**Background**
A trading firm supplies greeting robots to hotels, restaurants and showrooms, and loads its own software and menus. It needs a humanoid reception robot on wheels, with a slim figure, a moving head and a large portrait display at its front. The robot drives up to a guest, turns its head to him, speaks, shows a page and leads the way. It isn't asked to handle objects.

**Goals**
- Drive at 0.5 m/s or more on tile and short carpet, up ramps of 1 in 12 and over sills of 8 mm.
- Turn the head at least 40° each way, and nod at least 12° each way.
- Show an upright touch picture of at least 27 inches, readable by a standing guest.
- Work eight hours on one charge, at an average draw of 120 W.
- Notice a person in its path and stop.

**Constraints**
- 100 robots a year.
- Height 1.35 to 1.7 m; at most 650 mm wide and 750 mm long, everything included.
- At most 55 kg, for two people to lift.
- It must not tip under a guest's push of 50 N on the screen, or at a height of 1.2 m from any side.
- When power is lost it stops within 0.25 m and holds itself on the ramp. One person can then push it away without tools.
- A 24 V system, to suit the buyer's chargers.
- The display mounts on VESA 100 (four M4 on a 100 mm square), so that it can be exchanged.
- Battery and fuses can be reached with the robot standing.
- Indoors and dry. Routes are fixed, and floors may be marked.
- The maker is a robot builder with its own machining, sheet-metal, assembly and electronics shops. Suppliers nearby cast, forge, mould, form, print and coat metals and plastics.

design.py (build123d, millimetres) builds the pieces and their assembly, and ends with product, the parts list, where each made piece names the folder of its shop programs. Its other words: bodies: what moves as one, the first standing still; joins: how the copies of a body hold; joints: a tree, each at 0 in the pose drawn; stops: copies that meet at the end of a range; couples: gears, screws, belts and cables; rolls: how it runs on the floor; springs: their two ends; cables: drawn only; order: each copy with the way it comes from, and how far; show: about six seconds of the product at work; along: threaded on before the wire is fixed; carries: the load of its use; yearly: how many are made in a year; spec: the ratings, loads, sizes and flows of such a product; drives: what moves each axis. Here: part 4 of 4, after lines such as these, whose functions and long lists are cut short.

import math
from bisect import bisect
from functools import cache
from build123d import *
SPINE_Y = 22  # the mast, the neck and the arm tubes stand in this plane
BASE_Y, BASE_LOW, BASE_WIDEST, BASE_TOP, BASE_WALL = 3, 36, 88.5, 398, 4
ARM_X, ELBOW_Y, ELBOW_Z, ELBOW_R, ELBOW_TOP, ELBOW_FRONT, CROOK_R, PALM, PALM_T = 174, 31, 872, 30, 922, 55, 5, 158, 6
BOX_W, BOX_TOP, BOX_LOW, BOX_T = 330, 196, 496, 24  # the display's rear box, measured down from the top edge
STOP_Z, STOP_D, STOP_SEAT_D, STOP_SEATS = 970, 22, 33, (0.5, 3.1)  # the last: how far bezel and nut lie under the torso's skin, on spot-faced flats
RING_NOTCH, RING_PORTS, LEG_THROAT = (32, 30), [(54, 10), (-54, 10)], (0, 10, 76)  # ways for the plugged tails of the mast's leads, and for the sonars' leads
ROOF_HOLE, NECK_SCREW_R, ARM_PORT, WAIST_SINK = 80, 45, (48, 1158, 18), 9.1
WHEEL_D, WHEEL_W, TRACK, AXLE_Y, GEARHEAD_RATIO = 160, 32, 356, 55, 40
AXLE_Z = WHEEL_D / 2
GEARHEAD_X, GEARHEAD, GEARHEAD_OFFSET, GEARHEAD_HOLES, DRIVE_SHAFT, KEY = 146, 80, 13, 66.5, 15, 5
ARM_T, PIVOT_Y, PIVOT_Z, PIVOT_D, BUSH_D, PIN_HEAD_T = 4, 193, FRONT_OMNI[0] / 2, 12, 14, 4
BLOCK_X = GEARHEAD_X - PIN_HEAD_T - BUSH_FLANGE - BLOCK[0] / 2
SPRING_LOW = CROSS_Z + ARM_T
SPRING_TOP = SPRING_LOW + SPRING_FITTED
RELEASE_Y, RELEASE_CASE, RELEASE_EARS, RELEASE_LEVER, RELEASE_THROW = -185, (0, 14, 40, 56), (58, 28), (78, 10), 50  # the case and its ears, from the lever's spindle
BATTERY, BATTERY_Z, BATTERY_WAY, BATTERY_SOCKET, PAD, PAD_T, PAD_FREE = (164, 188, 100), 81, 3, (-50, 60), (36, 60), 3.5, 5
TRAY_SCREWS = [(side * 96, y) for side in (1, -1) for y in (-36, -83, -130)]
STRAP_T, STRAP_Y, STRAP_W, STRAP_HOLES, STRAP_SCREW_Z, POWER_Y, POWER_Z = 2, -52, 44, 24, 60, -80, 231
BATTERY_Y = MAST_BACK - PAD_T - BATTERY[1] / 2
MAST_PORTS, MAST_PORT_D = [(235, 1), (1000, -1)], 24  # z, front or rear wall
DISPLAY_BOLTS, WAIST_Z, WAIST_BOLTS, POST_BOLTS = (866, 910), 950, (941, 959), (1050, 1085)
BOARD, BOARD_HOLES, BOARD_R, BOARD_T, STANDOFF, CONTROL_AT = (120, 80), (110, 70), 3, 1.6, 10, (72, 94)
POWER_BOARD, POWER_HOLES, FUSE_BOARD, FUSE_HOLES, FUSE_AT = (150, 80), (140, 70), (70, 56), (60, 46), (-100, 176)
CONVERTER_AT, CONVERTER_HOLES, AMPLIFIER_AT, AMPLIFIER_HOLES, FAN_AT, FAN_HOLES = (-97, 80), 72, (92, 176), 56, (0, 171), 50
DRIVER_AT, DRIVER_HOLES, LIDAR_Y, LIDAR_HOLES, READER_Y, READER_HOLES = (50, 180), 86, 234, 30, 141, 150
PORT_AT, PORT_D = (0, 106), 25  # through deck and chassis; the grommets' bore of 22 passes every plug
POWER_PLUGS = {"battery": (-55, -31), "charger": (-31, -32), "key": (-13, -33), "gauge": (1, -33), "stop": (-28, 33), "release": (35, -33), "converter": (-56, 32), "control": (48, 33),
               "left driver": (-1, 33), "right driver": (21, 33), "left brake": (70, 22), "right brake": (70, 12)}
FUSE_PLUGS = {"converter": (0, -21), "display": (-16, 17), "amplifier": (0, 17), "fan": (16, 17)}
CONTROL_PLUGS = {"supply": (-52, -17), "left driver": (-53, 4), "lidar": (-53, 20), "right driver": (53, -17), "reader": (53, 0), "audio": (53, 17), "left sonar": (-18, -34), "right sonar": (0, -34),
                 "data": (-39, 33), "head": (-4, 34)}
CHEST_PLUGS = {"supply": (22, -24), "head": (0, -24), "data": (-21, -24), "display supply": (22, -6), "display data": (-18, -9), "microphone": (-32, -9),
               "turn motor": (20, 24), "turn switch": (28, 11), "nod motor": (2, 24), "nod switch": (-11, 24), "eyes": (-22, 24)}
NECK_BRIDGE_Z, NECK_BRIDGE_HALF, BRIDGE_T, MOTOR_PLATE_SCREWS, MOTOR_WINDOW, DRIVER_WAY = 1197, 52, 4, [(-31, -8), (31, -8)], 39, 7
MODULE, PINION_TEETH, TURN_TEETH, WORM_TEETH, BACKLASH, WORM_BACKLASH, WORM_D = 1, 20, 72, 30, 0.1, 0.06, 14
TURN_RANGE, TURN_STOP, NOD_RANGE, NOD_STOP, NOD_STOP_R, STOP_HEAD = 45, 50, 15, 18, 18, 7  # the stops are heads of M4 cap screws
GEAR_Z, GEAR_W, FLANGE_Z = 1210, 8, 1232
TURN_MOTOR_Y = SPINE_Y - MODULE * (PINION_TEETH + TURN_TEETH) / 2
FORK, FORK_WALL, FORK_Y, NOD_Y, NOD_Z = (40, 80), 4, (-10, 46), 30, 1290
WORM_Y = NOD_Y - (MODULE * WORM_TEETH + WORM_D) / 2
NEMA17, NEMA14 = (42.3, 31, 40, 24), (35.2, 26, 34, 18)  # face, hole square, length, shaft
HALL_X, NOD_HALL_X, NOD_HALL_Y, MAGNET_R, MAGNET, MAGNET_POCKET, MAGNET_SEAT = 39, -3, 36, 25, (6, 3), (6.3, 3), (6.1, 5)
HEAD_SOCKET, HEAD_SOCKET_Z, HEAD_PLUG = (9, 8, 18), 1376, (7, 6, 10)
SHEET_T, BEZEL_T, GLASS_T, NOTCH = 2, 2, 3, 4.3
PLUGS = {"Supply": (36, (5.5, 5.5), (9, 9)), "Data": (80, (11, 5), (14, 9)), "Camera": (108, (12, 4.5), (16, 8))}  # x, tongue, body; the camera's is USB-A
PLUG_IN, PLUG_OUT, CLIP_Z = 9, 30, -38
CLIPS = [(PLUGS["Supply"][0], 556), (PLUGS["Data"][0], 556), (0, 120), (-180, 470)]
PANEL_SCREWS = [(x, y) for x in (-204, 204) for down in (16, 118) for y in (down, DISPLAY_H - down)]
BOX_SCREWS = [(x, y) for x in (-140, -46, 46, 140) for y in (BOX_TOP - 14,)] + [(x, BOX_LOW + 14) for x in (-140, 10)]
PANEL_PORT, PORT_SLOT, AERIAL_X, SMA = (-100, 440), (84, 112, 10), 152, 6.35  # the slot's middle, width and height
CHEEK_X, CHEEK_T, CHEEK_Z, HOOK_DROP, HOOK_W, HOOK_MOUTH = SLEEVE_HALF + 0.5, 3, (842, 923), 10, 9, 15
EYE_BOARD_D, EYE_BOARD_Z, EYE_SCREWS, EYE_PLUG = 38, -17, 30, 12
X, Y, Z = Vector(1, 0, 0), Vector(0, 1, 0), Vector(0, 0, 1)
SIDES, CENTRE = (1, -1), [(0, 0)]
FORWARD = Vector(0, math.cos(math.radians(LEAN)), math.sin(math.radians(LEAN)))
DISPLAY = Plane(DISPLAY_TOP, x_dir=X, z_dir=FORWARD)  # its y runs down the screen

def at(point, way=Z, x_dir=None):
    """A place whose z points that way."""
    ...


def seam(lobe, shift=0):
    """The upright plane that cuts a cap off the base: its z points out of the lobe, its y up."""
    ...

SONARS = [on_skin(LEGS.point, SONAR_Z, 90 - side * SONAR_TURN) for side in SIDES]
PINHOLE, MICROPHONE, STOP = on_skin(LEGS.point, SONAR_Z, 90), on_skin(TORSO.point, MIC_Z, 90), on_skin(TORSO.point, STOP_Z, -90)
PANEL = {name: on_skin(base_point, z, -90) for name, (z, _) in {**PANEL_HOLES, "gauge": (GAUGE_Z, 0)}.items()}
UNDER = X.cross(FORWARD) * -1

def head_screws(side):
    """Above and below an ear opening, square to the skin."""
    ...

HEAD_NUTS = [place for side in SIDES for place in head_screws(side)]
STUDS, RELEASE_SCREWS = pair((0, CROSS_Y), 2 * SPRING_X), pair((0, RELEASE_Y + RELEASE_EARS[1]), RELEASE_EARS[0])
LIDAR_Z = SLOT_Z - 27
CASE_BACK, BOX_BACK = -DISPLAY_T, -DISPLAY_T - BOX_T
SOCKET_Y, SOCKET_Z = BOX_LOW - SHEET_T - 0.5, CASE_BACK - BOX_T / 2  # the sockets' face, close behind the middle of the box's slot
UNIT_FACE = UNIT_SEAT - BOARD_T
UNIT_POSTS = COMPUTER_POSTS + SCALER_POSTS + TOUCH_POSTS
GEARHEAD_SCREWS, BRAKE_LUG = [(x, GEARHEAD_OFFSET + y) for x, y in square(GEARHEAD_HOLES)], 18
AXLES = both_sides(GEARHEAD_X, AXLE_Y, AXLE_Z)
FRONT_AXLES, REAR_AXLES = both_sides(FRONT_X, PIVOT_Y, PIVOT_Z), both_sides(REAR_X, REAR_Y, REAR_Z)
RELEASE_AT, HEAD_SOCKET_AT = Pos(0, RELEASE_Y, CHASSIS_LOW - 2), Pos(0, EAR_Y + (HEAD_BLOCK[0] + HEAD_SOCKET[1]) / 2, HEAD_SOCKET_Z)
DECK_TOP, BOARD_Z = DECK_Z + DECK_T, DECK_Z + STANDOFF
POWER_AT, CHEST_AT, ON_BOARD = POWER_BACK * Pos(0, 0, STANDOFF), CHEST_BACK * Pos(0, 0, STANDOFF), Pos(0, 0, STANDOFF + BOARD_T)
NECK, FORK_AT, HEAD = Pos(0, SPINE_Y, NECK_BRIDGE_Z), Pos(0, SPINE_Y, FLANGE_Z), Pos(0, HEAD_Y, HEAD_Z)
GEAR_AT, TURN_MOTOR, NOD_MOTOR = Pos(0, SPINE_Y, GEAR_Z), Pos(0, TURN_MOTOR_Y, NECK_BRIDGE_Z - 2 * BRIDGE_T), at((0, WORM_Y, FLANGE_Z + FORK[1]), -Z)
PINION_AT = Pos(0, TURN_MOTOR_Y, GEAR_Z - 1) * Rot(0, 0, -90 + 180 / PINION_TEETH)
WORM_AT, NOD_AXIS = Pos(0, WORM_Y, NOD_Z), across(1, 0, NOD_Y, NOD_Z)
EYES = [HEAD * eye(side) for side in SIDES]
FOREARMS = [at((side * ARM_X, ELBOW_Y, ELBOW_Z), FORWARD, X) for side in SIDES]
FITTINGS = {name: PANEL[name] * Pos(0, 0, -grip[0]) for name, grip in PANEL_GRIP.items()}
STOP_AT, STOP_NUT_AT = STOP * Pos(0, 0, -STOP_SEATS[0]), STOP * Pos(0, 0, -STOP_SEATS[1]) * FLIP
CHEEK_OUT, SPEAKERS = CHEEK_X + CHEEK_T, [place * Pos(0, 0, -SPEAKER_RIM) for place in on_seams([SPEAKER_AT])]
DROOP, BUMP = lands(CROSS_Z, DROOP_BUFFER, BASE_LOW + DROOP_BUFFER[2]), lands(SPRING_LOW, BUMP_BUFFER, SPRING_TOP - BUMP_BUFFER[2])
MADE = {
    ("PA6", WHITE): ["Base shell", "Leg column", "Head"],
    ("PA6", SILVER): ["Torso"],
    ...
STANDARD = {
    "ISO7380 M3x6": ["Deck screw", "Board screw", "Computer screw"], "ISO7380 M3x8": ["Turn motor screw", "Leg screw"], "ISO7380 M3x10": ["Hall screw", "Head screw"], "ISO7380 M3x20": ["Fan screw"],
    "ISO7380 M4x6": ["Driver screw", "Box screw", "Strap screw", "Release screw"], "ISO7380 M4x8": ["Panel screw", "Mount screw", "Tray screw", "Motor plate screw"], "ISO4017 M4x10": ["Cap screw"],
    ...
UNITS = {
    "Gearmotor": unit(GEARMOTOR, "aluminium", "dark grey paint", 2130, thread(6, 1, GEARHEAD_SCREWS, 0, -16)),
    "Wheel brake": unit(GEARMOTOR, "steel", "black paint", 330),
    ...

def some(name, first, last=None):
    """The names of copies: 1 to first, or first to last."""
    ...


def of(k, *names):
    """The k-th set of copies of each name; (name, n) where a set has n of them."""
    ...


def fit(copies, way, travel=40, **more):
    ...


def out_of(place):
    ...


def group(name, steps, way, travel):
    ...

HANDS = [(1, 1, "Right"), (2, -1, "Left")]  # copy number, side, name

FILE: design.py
def drive_steps(k, side, hand):
    out = side * X
    wheel = out_of(AXLES[k - 1] * at((0, 0, 0), X))
    return [fit(of(k, "Gearmotor", "Wheel brake", "Gearmotor shaft"), -out), fit(of(k, ("Gearhead screw", 4)), out), fit(of(k, "Key"), wheel, 10),
            fit(of(k, "Pivot pin"), -out), fit(of(k, "Front wheel", "Front wheel hub"), out), fit(of(k, "Pivot screw"), out, 65),
            *group(f"{hand} pivot", [fit(of(k, "Pivot block"), None), fit(f"Pivot bush-{2 * k - 1}", out), fit(f"Pivot bush-{2 * k}", -out)], -out, 50),
            fit(of(k, "Pivot clip"), -Z, 25), fit(of(k, "Wheel hub"), out), fit(of(k, "Hub set screw"), wheel, 12), fit(of(k, "Wheel rim", "Tyre"), out), fit(of(k, ("Wheel screw", 4)), out)]


def rear_wheel_steps(k, side, _):
    return [fit(of(k, "Rear wheel", "Rear wheel hub"), -Z, 60), fit(of(k, "Rear wheel bolt"), side * X, 55), fit(of(k, "Rear wheel nut"), -side * X, 15)]


def cap_steps(lobe, name):
    out = seam(lobe).z_dir
    steps = [fit(f"{name} cap frame", None), fit(of(lobe + 1, ("Cap insert", 2)), -Z, 10), fit(f"{name} cap", out, 40)]
    if lobe == 0:
        steps += [fit(["Gauge", "Gauge window"], out_of(PANEL["gauge"]), 25)]
        for key, parts in (("key", ["Key switch"]), ("socket", ["Charging socket"])):
            steps += [fit(parts, out_of(PANEL[key]), 45), fit(parts[0] + " nut", -out_of(PANEL[key]), 40)]
    else:
        steps += [fit(of(lobe, "Speaker"), -out), fit(of(lobe, ("Speaker screw", 4)), -out, 15)]
    return [*group(f"{name} cap", steps, out, 60), fit(of(lobe + 1, ("Cap screw", 2)), -Z, 15)]


def arm_steps(k, side, hand):
    out, (inner, outer) = side * X, ("Elbow left half", "Elbow right half")[::side]
    return group(f"{hand} arm", [
        fit(f"{hand} arm tube", None), fit(of(k, ("Stub nut", 2)), -Y, 15), fit(of(k, inner), -out), fit(of(k, outer), out), fit(f"{hand} inner arm", -out, 200), fit(f"{hand} outer arm", out),
        fit(of(k, ("Arm screw", 2), "Shoulder screw"), -out, 60), fit(of(k, "Forearm"), FORWARD, 110), fit(of(k, "Forearm screw"), UNDER, 30), fit(of(k, "Palm pad"), FORWARD, 10)], out, 160)


def eye_steps(k):
    out = out_of(EYES[k - 1])
    return group(f"eye {k}", [fit(of(k, "Eye socket"), None), fit(of(k, "Eye lens"), -out, 20), fit(of(k, "Eye board"), -out, 10), fit(of(k, ("Eye screw", 2)), -out, 10)], out, 30)


def ear_steps(k, side, hand):
    """The strut's screws carry the shim in."""
    out = side * X
    return [*group(f"{hand} strut", [fit(f"{hand} strut", None), fit(of(k, "Strut shim"), -out, 10)], out, 110), fit(of(k, ("Strut screw", 2)), out, 110),
            *(fit(copy, out_of(place), 15) for copy, place in zip(of(k, ("Head screw", 2)), head_screws(side))), fit(f"{hand} ear", out, 30)]


FORK_STEPS = [
    fit("Neck fork", None), fit("Neck bush", Z, 20), fit(["Worm bearing outer", "Worm bearing inner"], Z, 90), fit("Worm", Z, 90), fit(["Nod motor", "Nod motor shaft"], Z, 25),
    fit(some("Nod motor screw", 4), -Z, 90), fit("Worm set screw", -Y, 20), *group("worm wheel", [fit("Worm wheel", None), fit("Tolerance ring", X, 15)], Y, 40),
    *(fit(of(k, "Nod bearing outer", "Nod bearing inner"), side * X, 10) for k, side, _ in HANDS), fit("Nod pin", X, 55),
]
NECK_STEPS = [
    fit("Shoulder post", None), fit("Shoulder beam", Z), fit("Neck bridge", Z), fit(some("Rivet nut", 9, 10), -Y, 15),
    {"group": "turn drive", "steps": [fit("Motor plate", None), fit(["Turn motor", "Turn motor shaft"], -Z, 30), fit(some("Turn motor screw", 4), Z, 15), fit("Pinion", Z, 25),
                                      fit("Pinion set screw", out_of(PINION_AT * at((0, 0, 0), X)), 12)]},
    *group("housing", [fit("Neck housing", None), fit(of(2, "Neck bearing outer", "Neck bearing inner"), -Z, 12)], Z, 40),
    fit(some("Housing screw", 4), Z, 15), fit("Hall switch-1", Z, 15), fit("Hall screw-1", Z, 15),
    *group("shaft", [fit("Neck shaft", None), *group("gear", [fit("Turn gear", None), fit("Gear magnet", Z, 10)], -Z, 60), fit(some("Gear screw", 2), -Z, 20), fit("Stop pin", Y, 12),
                     *group("fork", FORK_STEPS, Z, 10), fit(some("Fork screw", 4), -Z, 35), fit(of(1, "Neck bearing outer", "Neck bearing inner"), -Z, 35)], Z, 60),
    fit("Neck circlip", -Z, 10), fit("@turn drive", None, path=[[0, 0, -32], [0, -60, 0]]), fit(some("Motor plate screw", 2), -Z, 15),
    fit("Hall switch-2", Z, 15), fit("Hall screw-2", Z, 15),
    *(step for k, side, _ in HANDS for step in (fit(of(k, "Stop spacer"), side * X, 10), fit(of(k, "Stop screw"), side * X, 10), fit(of(k, "Head leg"), side * X, 10), fit(of(k, "Leg washer"), side * X, 10), fit(of(k, "Leg screw"), side * X, 15))),
    fit("Magnet-5", -X, 10), fit("Head block", Z, 60), *(fit(of(k, "Block screw"), side * X, 20) for k, side, _ in HANDS), fit("Head socket", Y, 10),
]
DISPLAY_STEPS = [
    fit("Display case", None), fit(some("Case corner", 4) + some("Cable clip", len(CLIPS)), -FORWARD, 30), fit(some("Display nut", len(BOX_SCREWS)) + some("Computer standoff", len(UNIT_POSTS)), FORWARD, 30),
    fit("Panel", FORWARD), fit(some("Panel screw", len(PANEL_SCREWS)), -FORWARD, 15), fit("Touch glass", FORWARD, 15), fit("Bezel", FORWARD, 10),
    fit(["Computer", "Panel driver", "Touch controller"], -FORWARD, 10), fit(some("Computer screw", len(UNIT_POSTS)), -FORWARD, 15), fit("Heat pad", -FORWARD, 10),
    *group("rear box", [fit("Rear box", None), fit(some("Case corner", 5, 8), -FORWARD, 30), fit(some("Display nut", len(BOX_SCREWS) + 1, len(BOX_SCREWS) + 4), FORWARD, 10),
                        fit("Aerial", DISPLAY.y_dir, 10), fit("Aerial nut", -DISPLAY.y_dir, 10)], -FORWARD, 30),
    fit(some("Box screw", len(BOX_SCREWS)), -FORWARD, 15), *group("bracket", [fit("Mount plate", None), fit(some("Cheek", 2), -FORWARD, 10)], -FORWARD, 10), fit(some("Mount screw", 4), -FORWARD, 15),
    fit("Camera", -DISPLAY.y_dir, 25),
]
# Every screw in a metal thread of the chassis, the drives and the neck gets medium threadlocker.
# All leads come ready-made. Those in the mast are drawn in before the skirt goes on, and their tails are taped flat behind the mast, in line with the ring's notch. The stop button's lead is tied there too, and goes on the button's terminals through the hatch.
# The display's are laid in the right arm before its shells close, and the neck's drop through its bore. The head is plugged in, on a lead of 350, before it is lowered.
# Service, with the robot standing: a spanner frees a cap's two screws. Behind the rear cap the battery is unplugged, loses two screws and slides out, which opens the way to the power board's fuses.
# The left cap gives the 12 V fuses, the hatch the chest board, the arms and the turn drive, and the ears the head's screws.
# For the wheel drives the battery is taken out, the leads of mast, stop button and sonars are unplugged, and the robot is laid on its back. With caps, shell screws and mast bolts off, the chassis draws out of the skirt.
ORDER = [
    fit("Chassis plate", None), fit(["Chassis grommet", "Mast foot"], Z, 10), fit(some("Foot bolt", 4), Z, 25), fit(some("Foot nut", 4), -Z, 15),
    fit(some("Spring stud", 2), -Z, 115), fit(some("Stud nut", 2), Z, 110), fit(some("Droop buffer", 2), Z, 110), fit(["Release case", "Release lever"], -Z, 35), fit(some("Release screw", 2), -Z, 10),
    *group("drives", [fit("Cross beam", None), *(fit(of(k, "Swing arm"), side * X, 10) for k, side, _ in HANDS), *(step for hand in HANDS for step in drive_steps(*hand))], Z, 150), fit(some("Chassis screw", 4), -Z, 20),
    *(fit(some(name, 2), Z, 90) for name in ("Drive spring", "Bump buffer", "Spring washer", "Spring nut")),
    *group("tray", [fit("Battery tray", None), fit(some("Tray nut", 2), -Z, 10), *(step for hand in HANDS for step in rear_wheel_steps(*hand))], Z, 60), fit(some("Tray screw", len(TRAY_SCREWS)), Z, 15),
    *group("strap", [fit("Battery strap", None), fit(some("Board standoff", 9, 12), Y, 15)], Z, 40), *(fit(of(k, ("Strap screw", 2)), side * X, 15) for k, side, _ in HANDS),
    fit("Power board", -Y, 10), fit(some("Board screw", 4), -Y, 15),
    fit(some("Motor driver", 2) + ["Lidar stand"], Z, 10), fit(some("Driver screw", 4), Z, 10), fit(some("Stand screw", 2) + ["Strip reader"], -Z, 20), fit(some("Driver screw", 5, 6), -Z, 10),
    fit("Lidar", Z, 10), fit(some("Lidar screw", 2), Z, 15), fit(some("Deck post", 4), Z, 10), fit(some("Post screw", 4), -Z, 15),
    *group("deck", [fit("Deck", None), fit(some("Board standoff", 8) + some("Deck nut", 6), -Z, 15), fit("Deck grommet", Z, 10)], Z, 10), fit(some("Post screw", 5, 8), Z, 15),
    fit(["Control board", "Fuse board", "Converter", "Amplifier", "Fan"], Z, 10), fit("Fan guard", Z, 10), fit(some("Deck screw", 12) + some("Fan screw", 2), Z, 25),
    *group("mast", [fit("Mast shoe", None), fit("Mast", Z), fit(some("Mast sleeve", 2), X, 50), fit(some("Rivet nut", 7, 8) + ["Mast grommet-2", "Battery pad"], -Y, 15), fit("Mast grommet-1", Y, 15)], Z, 260),
    fit(some("Mast bolt", 4), -Z, 25),
    *group("skirt", [fit("Base shell", None), fit(some("Rivet nut", 6), -Z, 15), fit("Lidar window", Y, 15),
                     fit("Ring", Z, 10), fit(some("Ring screw", 4), -Z, 20), fit("Leg column", Z, 10), fit(some("Ring screw", 5, 8), Z, 20), *(fit(of(k, "Sonar"), out_of(SONARS[k - 1]), 20) for k in (1, 2))], Z, 1100),
    fit(some("Shell screw", 6), -Z, 20), fit("Battery", -Y, 200), fit(some("Battery screw", 2), Z, 12), *(step for lobe, name in enumerate(("Rear", "Right", "Left")) for step in cap_steps(lobe, name)),
    *group("waist", [fit("Waist bar", None), *(fit(of(k, "Waist insert"), side * X, 10) for k, side, _ in HANDS)], -Y, 20), fit(some("Waist bolt", 2), -Y, 25),
    *(fit(of(k, ("Display bolt", 2)), side * X, 25) for k, side, _ in HANDS),
    *group("shoulders", NECK_STEPS, Z, 90), *group("chest", [fit("Chest plate", None), fit(some("Board standoff", 13, 16), Y, 15)], -Y, 10), fit(some("Post bolt", 2), -Y, 20),
    fit("Chest board", -Y, 10), fit(some("Board screw", 5, 8), -Y, 15),
    *group("torso", [fit("Torso", None), fit("Hatch frame", None, path=[[0, 40, 0], [0, 0, -600]]), fit(some("Magnet", 2), -Y, 15), fit("Microphone", out_of(MICROPHONE), 15), fit("Neck cover", Z, 10), fit(some("Cover screw", 2), -Z, 15)], Z, 800),
    *(fit(of(k, "Waist screw"), side * X, 15) for k, side, _ in HANDS),
    fit(["Stop button", "Stop button cap"], out_of(STOP), 45), fit("Stop button nut", None, path=[list(-out_of(STOP) * 40), [0, 0, 110], [0, -100, 0]]), fit("Head plug", Z, 12),  # the nut comes in through the hatch
    *group("head", [fit("Head", None), *eye_steps(1), *eye_steps(2), fit("Headband", Z, 30), *(fit(f"Head nut-{k}", out_of(place), 12) for k, place in enumerate(HEAD_NUTS, 1))], Z, 150),
    *(step for hand in HANDS for step in ear_steps(*hand)),
    {"group": "display", "steps": DISPLAY_STEPS}, fit("@display", None, path=[[0, 0, HOOK_DROP], [0, 120, 0]]), *(fit(f"{hand} flank", side * X, 90) for _, side, hand in HANDS),
    *(step for hand in HANDS for step in arm_steps(*hand)), fit(some("Stub screw", 4), -Y, 120), fit([f"{name} plug" for name in PLUGS], DISPLAY.y_dir, 13),
    *group("hatch", [fit("Hatch", None), fit(some("Magnet", 3, 4), Y, 10)], -Y, 20),
]


def joined(how, *sets):
    """Each set is a copy, and the copies that are joined to it."""
    full = lambda c: c if c[-1].isdigit() else c + "-1"
    return [[full(other), full(host), how] for host, *others in sets for other in others]


JOINS = [
    *joined("weld", ("Mast", "Mast shoe", *some("Mast sleeve", 2)), ("Cross beam", *some("Swing arm", 2)), ("Shoulder beam", "Shoulder post", "Neck bridge"), ("Mount plate", *some("Cheek", 2))),  # MAG fillets
    *joined("press", *((f"Pivot block-{k}", *of(k, ("Pivot bush", 2))) for k in (1, 2)), ("Leg column", *some("Sonar", 2)), ("Torso", "Microphone"), ("Neck fork", "Neck bush"),  # the bush has small barbs
            ("Neck shaft", "Neck bearing inner-1"), ("Nod pin", *some("Nod bearing inner", 2)), ("Panel driver", "Supply plug"), ("Computer", "Data plug", "Camera plug"), ("Head socket", "Head plug"),
            *(of(k, "Spring stud", "Bump buffer") for k in (1, 2)),
            ("Tolerance ring", "Nod pin", "Worm wheel")),  # the ring is corrugated, and springs 0.1 a side; it is drawn plain
    # Self-clinching nuts and standoffs, which the sheet flows into; inserts that are knurled and melted in
    *joined("press", ("Deck", *some("Board standoff", 8), *some("Deck nut", 6)), ("Battery strap", *some("Board standoff", 9, 12)), ("Chest plate", *some("Board standoff", 13, 16)), ("Battery tray", *some("Tray nut", 2)),
            ("Display case", *some("Display nut", len(BOX_SCREWS)), *some("Computer standoff", len(UNIT_POSTS))),
            ("Rear box", *some("Display nut", len(BOX_SCREWS) + 1, len(BOX_SCREWS) + 4)), ("Waist bar", *some("Waist insert", 2)),
            *((f"{name} cap frame", *of(k, ("Cap insert", 2))) for k, name in enumerate(("Rear", "Right", "Left"), 1))),
    # Rivet nuts are upset behind the wall; the bulge isn't drawn
    *joined("crimp", ("Base shell", *some("Rivet nut", 6)), ("Mast", *some("Rivet nut", 7, 8)), ("Shoulder post", *some("Rivet nut", 9, 10)), ("Head", *some("Head nut", 4)),
            *((f"{hand} arm tube", *of(k, ("Stub nut", 2))) for k, _, hand in HANDS)),
    *joined("glue", *((f"{name} cap", f"{name} cap frame") for name in ("Rear", "Right", "Left")), ("Base shell", "Lidar window"), ("Gauge", "Gauge window"), ("Torso", "Hatch frame"),
            ("Hatch frame", *some("Magnet", 2)), ("Hatch", *some("Magnet", 3, 4)), ("Head leg-2", "Magnet-5"), ("Head", "Headband", *some("Eye socket", 2)),
            ("Display case", *some("Case corner", 4)), ("Rear box", *some("Case corner", 5, 8)),
            *(of(k, host, other) for k in (1, 2) for host, other in (("Eye socket", "Eye lens"), ("Elbow right half", "Elbow left half")))),
    # Retaining compound
    *joined("glue", ("Neck housing", *some("Neck bearing outer", 2)), ("Neck shaft", "Stop pin", "Neck bearing inner-2"), ("Neck fork", *some("Nod bearing outer", 2), "Worm bearing outer"), ("Worm", "Worm bearing inner")),
    # Double-sided tape, which peels off for service
    *joined("glue", ("Torso", "Right flank", "Left flank"), ("Touch glass", "Panel", "Bezel"), ("Mast", "Battery pad"), ("Display case", *some("Cable clip", len(CLIPS))), *(of(k, "Forearm", "Palm pad") for k in (1, 2)),
            ("Chassis plate", *some("Droop buffer", 2)), ("Head block", "Head socket"), ("Computer", "Heat pad")),
    *joined("magnet", ("Magnet-1", "Magnet-3"), ("Magnet-2", "Magnet-4")),
    *joined("snap", ("Right strut", "Right ear"), ("Left strut", "Left ear"), ("Rear cap", "Gauge")),
    *joined("clamp", ("Display case", "Camera")),
]
BODIES = {
    "frame": ["Chassis plate-1"],
    "swing": ["Cross beam-1", *(copy for k in (1, 2) for copy in of(k, "Swing arm", "Pivot pin", "Pivot clip", "Pivot screw", "Front wheel hub", "Gearmotor", "Wheel brake", ("Gearhead screw", 4)))],
    **{f"{hand.lower()} wheel": of(k, "Gearmotor shaft", "Key", "Wheel hub", "Hub set screw", "Wheel rim", "Tyre", ("Wheel screw", 4)) for k, _, hand in HANDS},
    **{f"{end.lower()} wheel {k}": of(k, f"{end} wheel") for end in ("Front", "Rear") for k in (1, 2)},
    "release": ["Release lever-1"],
    "pinion": of(1, "Turn motor shaft", "Pinion", "Pinion set screw"),
    "neck": of(1, "Neck shaft", ("Neck bearing inner", 2), "Neck circlip", "Turn gear", ("Gear screw", 2), "Neck fork", ("Fork screw", 4), "Neck bush", ("Nod bearing outer", 2), "Worm bearing outer", "Nod motor", ("Nod motor screw", 4))
    + of(1, "Stop pin", ("Stop spacer", 2), ("Stop screw", 2)) + ["Gear magnet-1", "Hall switch-2", "Hall screw-2"],
    "worm": of(1, "Worm", "Worm bearing inner", "Worm set screw", "Nod motor shaft"),
    "head": of(1, "Head", "Worm wheel", "Tolerance ring", "Nod pin", "Head block", "Head socket", "Head plug", "Right strut", "Left strut", "Right ear", "Left ear", "Headband", ("Strut screw", 4), ("Head nut", 4), ("Head screw", 4), ("Eye screw", 4),
               *((name, 2) for name in ("Nod bearing inner", "Head leg", "Leg washer", "Leg screw", "Block screw", "Strut shim", "Eye socket", "Eye lens", "Eye board"))) + ["Magnet-5"],
}


def hinge(name, on, moves, point, axis, span=None):
    return {"name": name, "type": "hinge", "on": on, "moves": moves, "at": list(point), "axis": list(axis), **({"range": span} if span else {})}


JOINTS = [
    # The floor holds the swing arms against their springs: they leave 0 only where it isn't level
    {**hinge("swing", "frame", "swing", (BLOCK_X, PIVOT_Y, PIVOT_Z), -X, [DROOP, BUMP]), "holds_by": "load"},
    *(hinge(f"{hand.lower()} wheel", "swing", f"{hand.lower()} wheel", (side * GEARHEAD_X, AXLE_Y, AXLE_Z), -X) for _, side, hand in HANDS),
    *(hinge(f"{end} wheel {k}", on, f"{end} wheel {k}", axle.position, -X) for end, on, axles in (("front", "swing", FRONT_AXLES), ("rear", "frame", REAR_AXLES)) for k, axle in enumerate(axles, 1)),
    {**hinge("brake release", "frame", "release", RELEASE_AT.position, Z, [0, RELEASE_THROW]), "holds_by": ["Release case-1", "Release lever-1"]},
    # The head's ranges are the controller's; the hard stops lie 5 and 4 degrees beyond them
    hinge("head turn", "frame", "neck", NECK.position, Z, [-TURN_RANGE, TURN_RANGE]),
    hinge("turn rotor", "frame", "pinion", TURN_MOTOR.position, Z),
    hinge("head nod", "neck", "head", NOD_AXIS.position, X, [-NOD_RANGE, NOD_RANGE]),
    hinge("nod rotor", "neck", "worm", WORM_AT.position, Z),
]


def cable(d, *corners, radius=None):
    """Straight runs between the corners, joined by bends. A body's name among them carries the corners after it."""
    body, points = "frame", []
    for corner in corners:
        if isinstance(corner, str):
            body = corner
        else:
            points.append((body, Vector(corner)))
    runs = [b - a for (_, a), (_, b) in zip(points, points[1:])]
    leads = [0, *((radius or 4 * d) * math.tan(math.radians(a.get_angle(b)) / 2) for a, b in zip(runs, runs[1:])), 0]
    shares = [min(1, 0.97 * run.length / (a + b + 0.01)) for run, a, b in zip(runs, leads, leads[1:])]
    leads = [0, *(lead * min(a, b) for lead, a, b in zip(leads[1:], shares, shares[1:])), 0]
    ends = [(points[k + end], run.normalized(), leads[k + end] * (1 - 2 * end)) for k, run in enumerate(runs) for end in (0, 1)]
    return {"d": d, "finish": "black rubber", "through": [[body, [round(v, 2) for v in point + way * lead], [round(v, 3) for v in way]] for (body, point), way, lead in ends]}


def rise(point, z):
    """Straight up from a terminal."""
    return [tuple(point), (*point[:2], z)]


def within(place, *points):
    return [(place * Pos(point)).position for point in points]


def power(name, out=30):
    return within(POWER_AT, (*POWER_PLUGS[name], BOARD_T), (*POWER_PLUGS[name], out))


def chest(name, out=26):
    return within(CHEST_AT, (*CHEST_PLUGS[name], BOARD_T), (*CHEST_PLUGS[name], out))


def control(name, z):
    return rise((CONTROL_AT[0] + CONTROL_PLUGS[name][0], CONTROL_AT[1] + CONTROL_PLUGS[name][1], BOARD_Z + BOARD_T), z)


def fused(name, z):
    return rise((FUSE_AT[0] + FUSE_PLUGS[name][0], FUSE_AT[1] + FUSE_PLUGS[name][1], BOARD_Z + BOARD_T), z)


def over_battery(plug, x):
    """Up behind the battery, under the crown of the rear arch, and forward to the power board."""
    top = BATTERY_Z + BATTERY[2] + 10
    return [(x, -204, top - 30), (x, -204, top), (x, -165, top), *power(plug, 44)[::-1]]


def from_panel(plug, place, deep, x, d=3.5):
    """From the back of a rear fitting."""
    back, clear = within(place, (0, 0, -deep), (0, 0, -deep - 3.5 * d))
    up, *onward = over_battery(plug, x)
    return cable(d, back, clear, (*up[:2], clear.Z - 4), *onward)


def over_board(plug):
    """From the power board's upper row, forward over its upright."""
    start, out = power(plug, 22)
    top = POWER_Z + POWER_BOARD[1] / 2 + 30
    return [start, out, (out.X, out.Y, top), (out.X, POWER_Y + 24, top)]


def round_board(plug, x):
    """From the power board's right edge, forward past its upright."""
    start, out = power(plug, 20)
    return [start, out, (x, out.Y, out.Z), (x, POWER_Y + 24, out.Z)]


def through_deck(plug, z, x, y, low):
    """From the control board down through the deck's grommet."""
    return [*control(plug, z), (PORT_AT[0] + x, PORT_AT[1] + y, z), (PORT_AT[0] + x, PORT_AT[1] + y, low)]


def from_release(x, lane, z=62):
    """From the front of the release lever's case, under the battery, and up between it and the motors."""
    front = RELEASE_Y + RELEASE_CASE[1] + RELEASE_CASE[3] / 2
    return [(x, front, 50), (x, front + 30, 50), (lane, -50, z), (lane, 9, z)]


def up_mast(port, lane, plug):
    """In at the lower port, up before the sleeves that cross the mast, and out at the upper port to the chest board."""
    (x, dz), (low, _), (high, _), y, ends = port, *MAST_PORTS, SPINE_Y + 13, chest(plug, 32)
    return [(x, SPINE_Y + 56, low + dz), (x, SPINE_Y - dz, low + dz), (x, SPINE_Y - dz, low + 60), (lane, y, low + 160), (lane, y, WAIST_Z + 16), (x, y, high - dz), (x, ends[1].Y, high - dz), *ends[::-1]]


def up_neck(plug, x, y):
    """From the chest board by a slack loop under the neck, through the hollow shaft and out of the front of the fork."""
    return [*chest(plug), (x, -26, 1116), (x, 0, 1134), (x, 6, 1150), (x, SPINE_Y + y, 1158), (x, SPINE_Y + y, 1190), "neck", (x, SPINE_Y + y, 1256), (x, 53, 1258)]


def down_arm(side):
    """Through the right arm beside its tube, and out under the wrist."""
    x, z = ARM_X + side * 17, ARM_PORT[1] + 3.5 * side
    return [(64 + 4 * side, -34, 1074 + 4 * side), (100 + 3 * side, -20, z), (100 + 3 * side, ARM_PORT[0], z), (168 + 5 * side, ARM_PORT[0] - 2, z), (170 + 8 * side, 42, 1000), (x, 36, 930), (x, ELBOW_Y, ELBOW_Z),
            *within(FOREARMS[0], (side * 18, 0, 106), (side * 15, 16, 134), (side * 5, 34, 139), (side * 5, 70, 139))]


def to_plug(name):
    """Through its clip to one of the display's plugs."""
    x = PLUGS[name][0]
    return [(x, 596 - x / 4, CLIP_Z), (x, SOCKET_Y + PLUG_OUT, SOCKET_Z)]


def across_box(d, start, end):
    """Between two boards in the rear box."""
    return cable(d, *within(SCREEN, (*start, UNIT_FACE), (*start, -45), (*end, -45), (*end, UNIT_FACE)))


DRIVER_TOP, MOTOR_Z, SCREEN = BASE_LOW + 28, AXLE_Z + GEARHEAD_OFFSET, DISPLAY.location
CONVERTER_TOP, AMPLIFIER_TOP, PANEL_BACK = DECK_TOP + 26, DECK_TOP + 18, CASE_BACK + SHEET_T + 4
LUG_X, LUG_Z, BATTERY_PLUG = GEARHEAD_X - 117, MOTOR_Z + 45, (BATTERY_SOCKET[0], BATTERY_Y - BATTERY[1] / 2 - 9, BATTERY_Z + BATTERY_SOCKET[1])

# Battery, 25.9 V 40 Ah, 20 A fuse on the power board; the charging socket reaches it through a 5 A fuse, and the key switch through one of 1 A. Plugs of different jobs differ on each board.
# System rail, 24 V: the key switch holds relay K1. It feeds the converter (7.5 A fuse), and the control board, gauge, stop button and brakes (2 A fuse).
# Motor rail, 24 V 16 A: both wheel drivers (5.7 A each at peak torque) and the stepper drivers (2 A fuse). It is charged through 22 ohms before the control board closes relay K2.
# Stop: the button's first contact and the release lever's switch lie in series with relay K3, which alone feeds the precharge, K2's coil and both brakes (0.2 A each); so the brakes apply even if K2 sticks.
# K3 picks up only on a rising edge of ENABLE, and then holds itself. Button, lever, the charger's third contact or a low ENABLE drop it, and it stays off until the control board gives a new edge.
# The button's second contact and the charger's tell the control board, which checks that the rail falls and waits for a new command. It frees the brakes only while the robot drives.
# With or without power, the lever under the rear lobe frees both brakes by Bowden cables, and the robot is pushed away by hand.
# 12 V 10 A, from the converter to the fuse board: fan (1 A fuse), amplifier (3 A), and by the chest board the panel driver (5 A, 7.5 A fuse), which feeds panel, backlight and computer.
# 5 V 1 A and 3.3 V, on the control board: lidar, sonars, Hall switches, eyes.
# Wheel motors: phases and Hall sensors in one lead to their driver; speed, direction, brake and pulses go to the control board. The strip reader takes 24 V from the control board, and talks RS-232 to it.
# The robot follows the strip, forward only. Marks beside it announce a ramp down, where the control board keeps to 0.5 m/s. The sonars take no echo from nearer than 0.35 m, where the display is.
# Turn and nod motors: a DRV8825 with heat sink each on the control board, set to 2.1 and 1.1 A. The turn motor holds the head, and is off on charge; the nod motor is off at rest.
# Each axis finds its zero on a Hall switch at one end of its range, and again after each guest. Motors, switches and eyes share one lead from the control board to the chest board.
# Computer: CAN, sound and microphone in the data lead; video to the panel driver; touch controller, camera and aerial plug into it.
# Cable ties hold the leads to deck and mast; those to the caps, the sonars and the arm have a service loop, and are drawn taut
CABLES = [
    cable(7, *rise(BATTERY_PLUG, 156), *over_battery("battery", -30)[1:]),
    from_panel("charger", FITTINGS["socket"], 20, -21, 5), from_panel("key", FITTINGS["key"], 26, -13), cable(4, *over_board("stop"), (0, -19, 345), (0, -19, STOP_Z), *within(STOP_AT, (0, 0, -38))),  # the last: down behind the mast
    cable(3, *within(PANEL["gauge"], (0, 0, -18), (0, 0, -27)), (0, -194, 191), *over_battery("gauge", 0)[2:]),
    *(cable(5, *over_board(f"{hand.lower()} driver"), (side * 72, 24, 220), (side * 72, 24, 149), *rise((side * 72, DRIVER_AT[1] - 8, DRIVER_TOP), 149)[::-1]) for _, side, hand in HANDS),
    *(cable(3, *round_board(f"{hand.lower()} brake", 88), (side * 42, -24, 215), (side * 42, 8, 200), "swing", (side * 42, 8, MOTOR_Z), (side * 42, AXLE_Y - 33, MOTOR_Z)) for _, side, hand in HANDS),
    *(cable(5, *from_release(side * 12, side * LUG_X), "swing", (side * LUG_X, 9, LUG_Z), (side * LUG_X, AXLE_Y - BRAKE_LUG - 3, LUG_Z)) for side in SIDES),  # Bowden sheaths
    *(cable(1.5, "swing", (side * LUG_X, AXLE_Y - BRAKE_LUG + 3, LUG_Z), (side * LUG_X, AXLE_Y - 5, LUG_Z)) for side in SIDES),  # and their wires
    cable(3, *from_release(0, 56, 42), (56, 6, 200), (94, -30, 200), (94, POWER_Y - 34, 198), *power("release", 24)[::-1]),

    cable(5, *over_board("converter"), (-84, 10, 240), *rise((CONVERTER_AT[0], CONVERTER_AT[1] - 12, CONVERTER_TOP), 214)[::-1]),
    cable(6, *over_board("control"), (34, 50, 240), *control("supply", 210)[::-1]),
    *(cable(3.5, *through_deck(f"{hand.lower()} driver", 203 + 7 * side, 4 * side, -4, 110), *rise((side * 20, DRIVER_AT[1] - 12, DRIVER_TOP), 96)[::-1]) for _, side, hand in HANDS),
    *(cable(6, *rise((side * 58, DRIVER_AT[1] - 15, DRIVER_TOP), 96), "swing", (side * 66, 126, MOTOR_Z), (side * 66, AXLE_Y + 38, MOTOR_Z)) for _, side, hand in HANDS),
    cable(3, *through_deck("lidar", 188, -4, 4, 124), (0, 160, LIDAR_Z + 8), (0, LIDAR_Y - 17.5, LIDAR_Z + 8)),
    cable(3, *through_deck("reader", 202, 4, 4, 23), (4, READER_Y - 11, 23)),
    cable(3, *control("audio", 204), *rise((104, 158, AMPLIFIER_TOP), 196)[::-1]),
    cable(6, *rise((CONVERTER_AT[0], CONVERTER_AT[1] + 12, CONVERTER_TOP), 212), *fused("converter", 204)[::-1]),
    cable(4, *fused("amplifier", 200), *rise((78, 170, AMPLIFIER_TOP), 200)[::-1]),
    cable(2.5, *fused("fan", 190), (-48, 180, 190), (-48, 176, 168), (-30, 176, 168)),
    cable(3, (115, 180, 168), (142, 180, 168), *within(SPEAKERS[0], (0, 0, -50), (0, 0, -32))),
    cable(3, (92, 198, 168), (92, 213, 168), (-140, 213, 168), *within(SPEAKERS[1], (0, 0, -50), (0, 0, -32))),
    *(cable(3, *within(SONARS[k - 1], (0, 0, -16), (0, 0, -40)), (*RING_PORTS[k - 1], 440), (*RING_PORTS[k - 1], 330), (side * 44, 60, 280), *control(f"{hand.lower()} sonar", 250)[::-1]) for k, side, hand in HANDS),
    cable(7, *control("head", 240), *up_mast((0, 4.5), 0, "head")),
    cable(5, *control("data", 222), *up_mast((-4.5, -3.5), -10, "data")),
    cable(5, *fused("display", 202), (-60, 130, 228), *up_mast((4.5, -3.5), 10, "supply")),
    cable(3.5, *chest("turn motor"), (38, TURN_MOTOR_Y, 1120), (38, TURN_MOTOR_Y, 1162), (NEMA17[0] / 2, TURN_MOTOR_Y, 1162)),
    cable(2.5, *chest("turn switch"), (56, -24, 1110), (64, -10, 1150), (66, SPINE_Y, NECK_BRIDGE_Z + 3), (HALL_X + 7, SPINE_Y, NECK_BRIDGE_Z + 3)),
    cable(3.5, *up_neck("nod motor", 0, 3.5), (0, 53, 1336), (0, WORM_Y + NEMA14[0] / 2, 1340)),
    cable(2.5, *up_neck("nod switch", 3, 0), (2, 55, FLANGE_Z + FORK[1] + 3), (2, NOD_HALL_Y + 5, FLANGE_Z + FORK[1] + 3)),
    cable(2.5, *up_neck("eyes", -3, 0), (-5, 56, 1296), "head", (-8, 70, 1336), *within(HEAD_SOCKET_AT, (0, 3, -22), (0, 0, 0))),
    cable(2.5, "head", *within(HEAD_SOCKET_AT, (0, 0, HEAD_SOCKET[2] + HEAD_PLUG[2]), (0, 0, 90), (0, -84, 90), (44, -84, 70), (44, 20, 70)), *within(EYES[0], (0, -EYE_PLUG, -42), (0, -EYE_PLUG, EYE_BOARD_Z))),  # the head's service loop
    cable(2.5, "head", *within(EYES[0], (0, EYE_PLUG, EYE_BOARD_Z), (0, EYE_PLUG, -36)), *within(EYES[1], (0, EYE_PLUG, -36), (0, EYE_PLUG, EYE_BOARD_Z))),
    cable(2.5, *within(MICROPHONE, (0, 0, -10), (0, 0, -26)), (-30, 62, 1110), (-54, 0, 1070), (-54, -30, 1062), *chest("microphone")[::-1]),
    cable(5, *chest("display supply"), *down_arm(-1), *within(SCREEN, (166, 455, -60), (124, 612, -48), *to_plug("Supply"))),
    cable(5, *chest("display data", 36), (30, -46, 1074), *down_arm(1), *within(SCREEN, (178, 480, -60), (134, 580, -54), *to_plug("Data"))),
    cable(2.5, *within(SCREEN, (0, 14, -28), (0, 60, -30), (0, 100, CLIP_Z), (0, 145, CLIP_Z), (CLIPS[3][0], 170, CLIP_Z), (CLIPS[3][0], 500, CLIP_Z), (CLIPS[3][0], 521, -30), (130, 521, -30), (130, 552, -34),
                       (PLUGS["Camera"][0], 552, SOCKET_Z), to_plug("Camera")[1])),
    across_box(3, (30, 420), (58, 372)), across_box(4, (26, 450), (60, 464)), across_box(2.5, (-86, 372), (62, 360)),
    *(cable(d, *within(SCREEN, (PANEL_PORT[0] + 8, y, PANEL_BACK), (PANEL_PORT[0] + 8, y, -44), (-52, y, -44), (-52, y, UNIT_FACE))) for d, y in ((3, 446), (2.5, 438))),
    cable(0.5, *within(SCREEN, (-215.5, 440, -BEZEL_T - GLASS_T), (-215.5, 440, PANEL_BACK - 2), (-112, 440, PANEL_BACK - 2), (-112, 440, -38), (-112, 388, -38), (-112, 388, UNIT_FACE))),  # the touch glass's flat tail
    cable(1.5, *within(SCREEN, (AERIAL_X, BOX_LOW - 6, SOCKET_Z), (AERIAL_X, 462, -39), (136, 462, -39), (136, 462, UNIT_FACE))),
]

product = {
    "name": "Reception robot with a portrait display",
    "yearly": 100,
    "pieces": {**{name: {"folder": name.lower().replace(" ", "_"), "material": material, "finish": finish} for (material, finish), names in MADE.items() for name in names},
               **{name: {"bought": size} for size, names in STANDARD.items() for name in names}, **UNITS},
    "bodies": BODIES,
    "joins": JOINS,
    "joints": JOINTS,
    "stops": [*({"joint": "swing", "at": angle, "between": ["Cross beam-1", f"{name} buffer-{k}"]} for angle, name in ((DROOP, "Droop"), (BUMP, "Bump")) for k in (1, 2)),
              *({"joint": "brake release", "at": angle, "between": ["Release lever-1", "Release case-1"]} for angle in (0, RELEASE_THROW))],
    "springs": [{"copy": f"Drive spring-{k}", "from": ["swing", [x, y, SPRING_LOW]], "to": ["frame", [x, y, SPRING_TOP]]} for k, (x, y) in enumerate(STUDS, 1)],
    "couples": [{"follows": "turn rotor", "drive": "head turn", "ratio": -TURN_TEETH / PINION_TEETH, "between": ["Pinion-1", "Turn gear-1"]},
                {"follows": "nod rotor", "drive": "head nod", "ratio": WORM_TEETH, "between": ["Worm-1", "Worm wheel-1"]}],
    # Wheels: 0.191 N m x 40 x 0.8, 75 rpm, 0.63 m/s; each brake holds 10 N m. Turn: 0.45 N m x 3.6 x 0.9. Nod: 0.18 N m x 30 x 0.4
    "drives": [*({"joint": f"{hand.lower()} wheel", "by": of(k, "Gearmotor", "Gearmotor shaft"), "rated": 6, "peak": 9, "speed": 450, "brake": True} for k, _, hand in HANDS),
               {"joint": "head turn", "by": ["Turn motor-1", "Turn motor shaft-1"], "rated": 1.1, "peak": 1.4, "speed": 45},
               {"joint": "head nod", "by": ["Nod motor-1", "Nod motor shaft-1"], "rated": 1.7, "peak": 2.1, "speed": 30}],
    "rolls": {"along": [0, 1, 0], "wheels": [[f"{hand.lower()} wheel", f"Tyre-{k}"] for k, _, hand in HANDS] + [[f"{end.lower()} wheel {k}", f"{end} wheel-{k}"] for end in ("Front", "Rear") for k in (1, 2)]},
    "carries": [{"on": ["Touch glass-1"], "newtons": 50, "way": list(-FORWARD)}],  # a guest's firm push on the screen
    "cables": CABLES,
    "order": ORDER,
    "show": [{"move": {"roll": 450}, "seconds": 1.4}, {"light": True, "seconds": 0.3}, {"move": {"head turn": -40}, "seconds": 0.9}, {"move": {"head turn": 40}, "seconds": 1.8},
             {"move": {"head turn": 0, "head nod": -14}, "seconds": 0.9}, {"move": {"head nod": 10}, "seconds": 0.8}, {"move": {"head nod": 0, "roll": 900}, "seconds": 1.4}],
    "spec": {"size": [None, None, 1526], "grams": 45000, "volts": 24, "watts": 120, "run_hours": 8, "mates": [["Rear box-1", "VESA 100"]]},
}
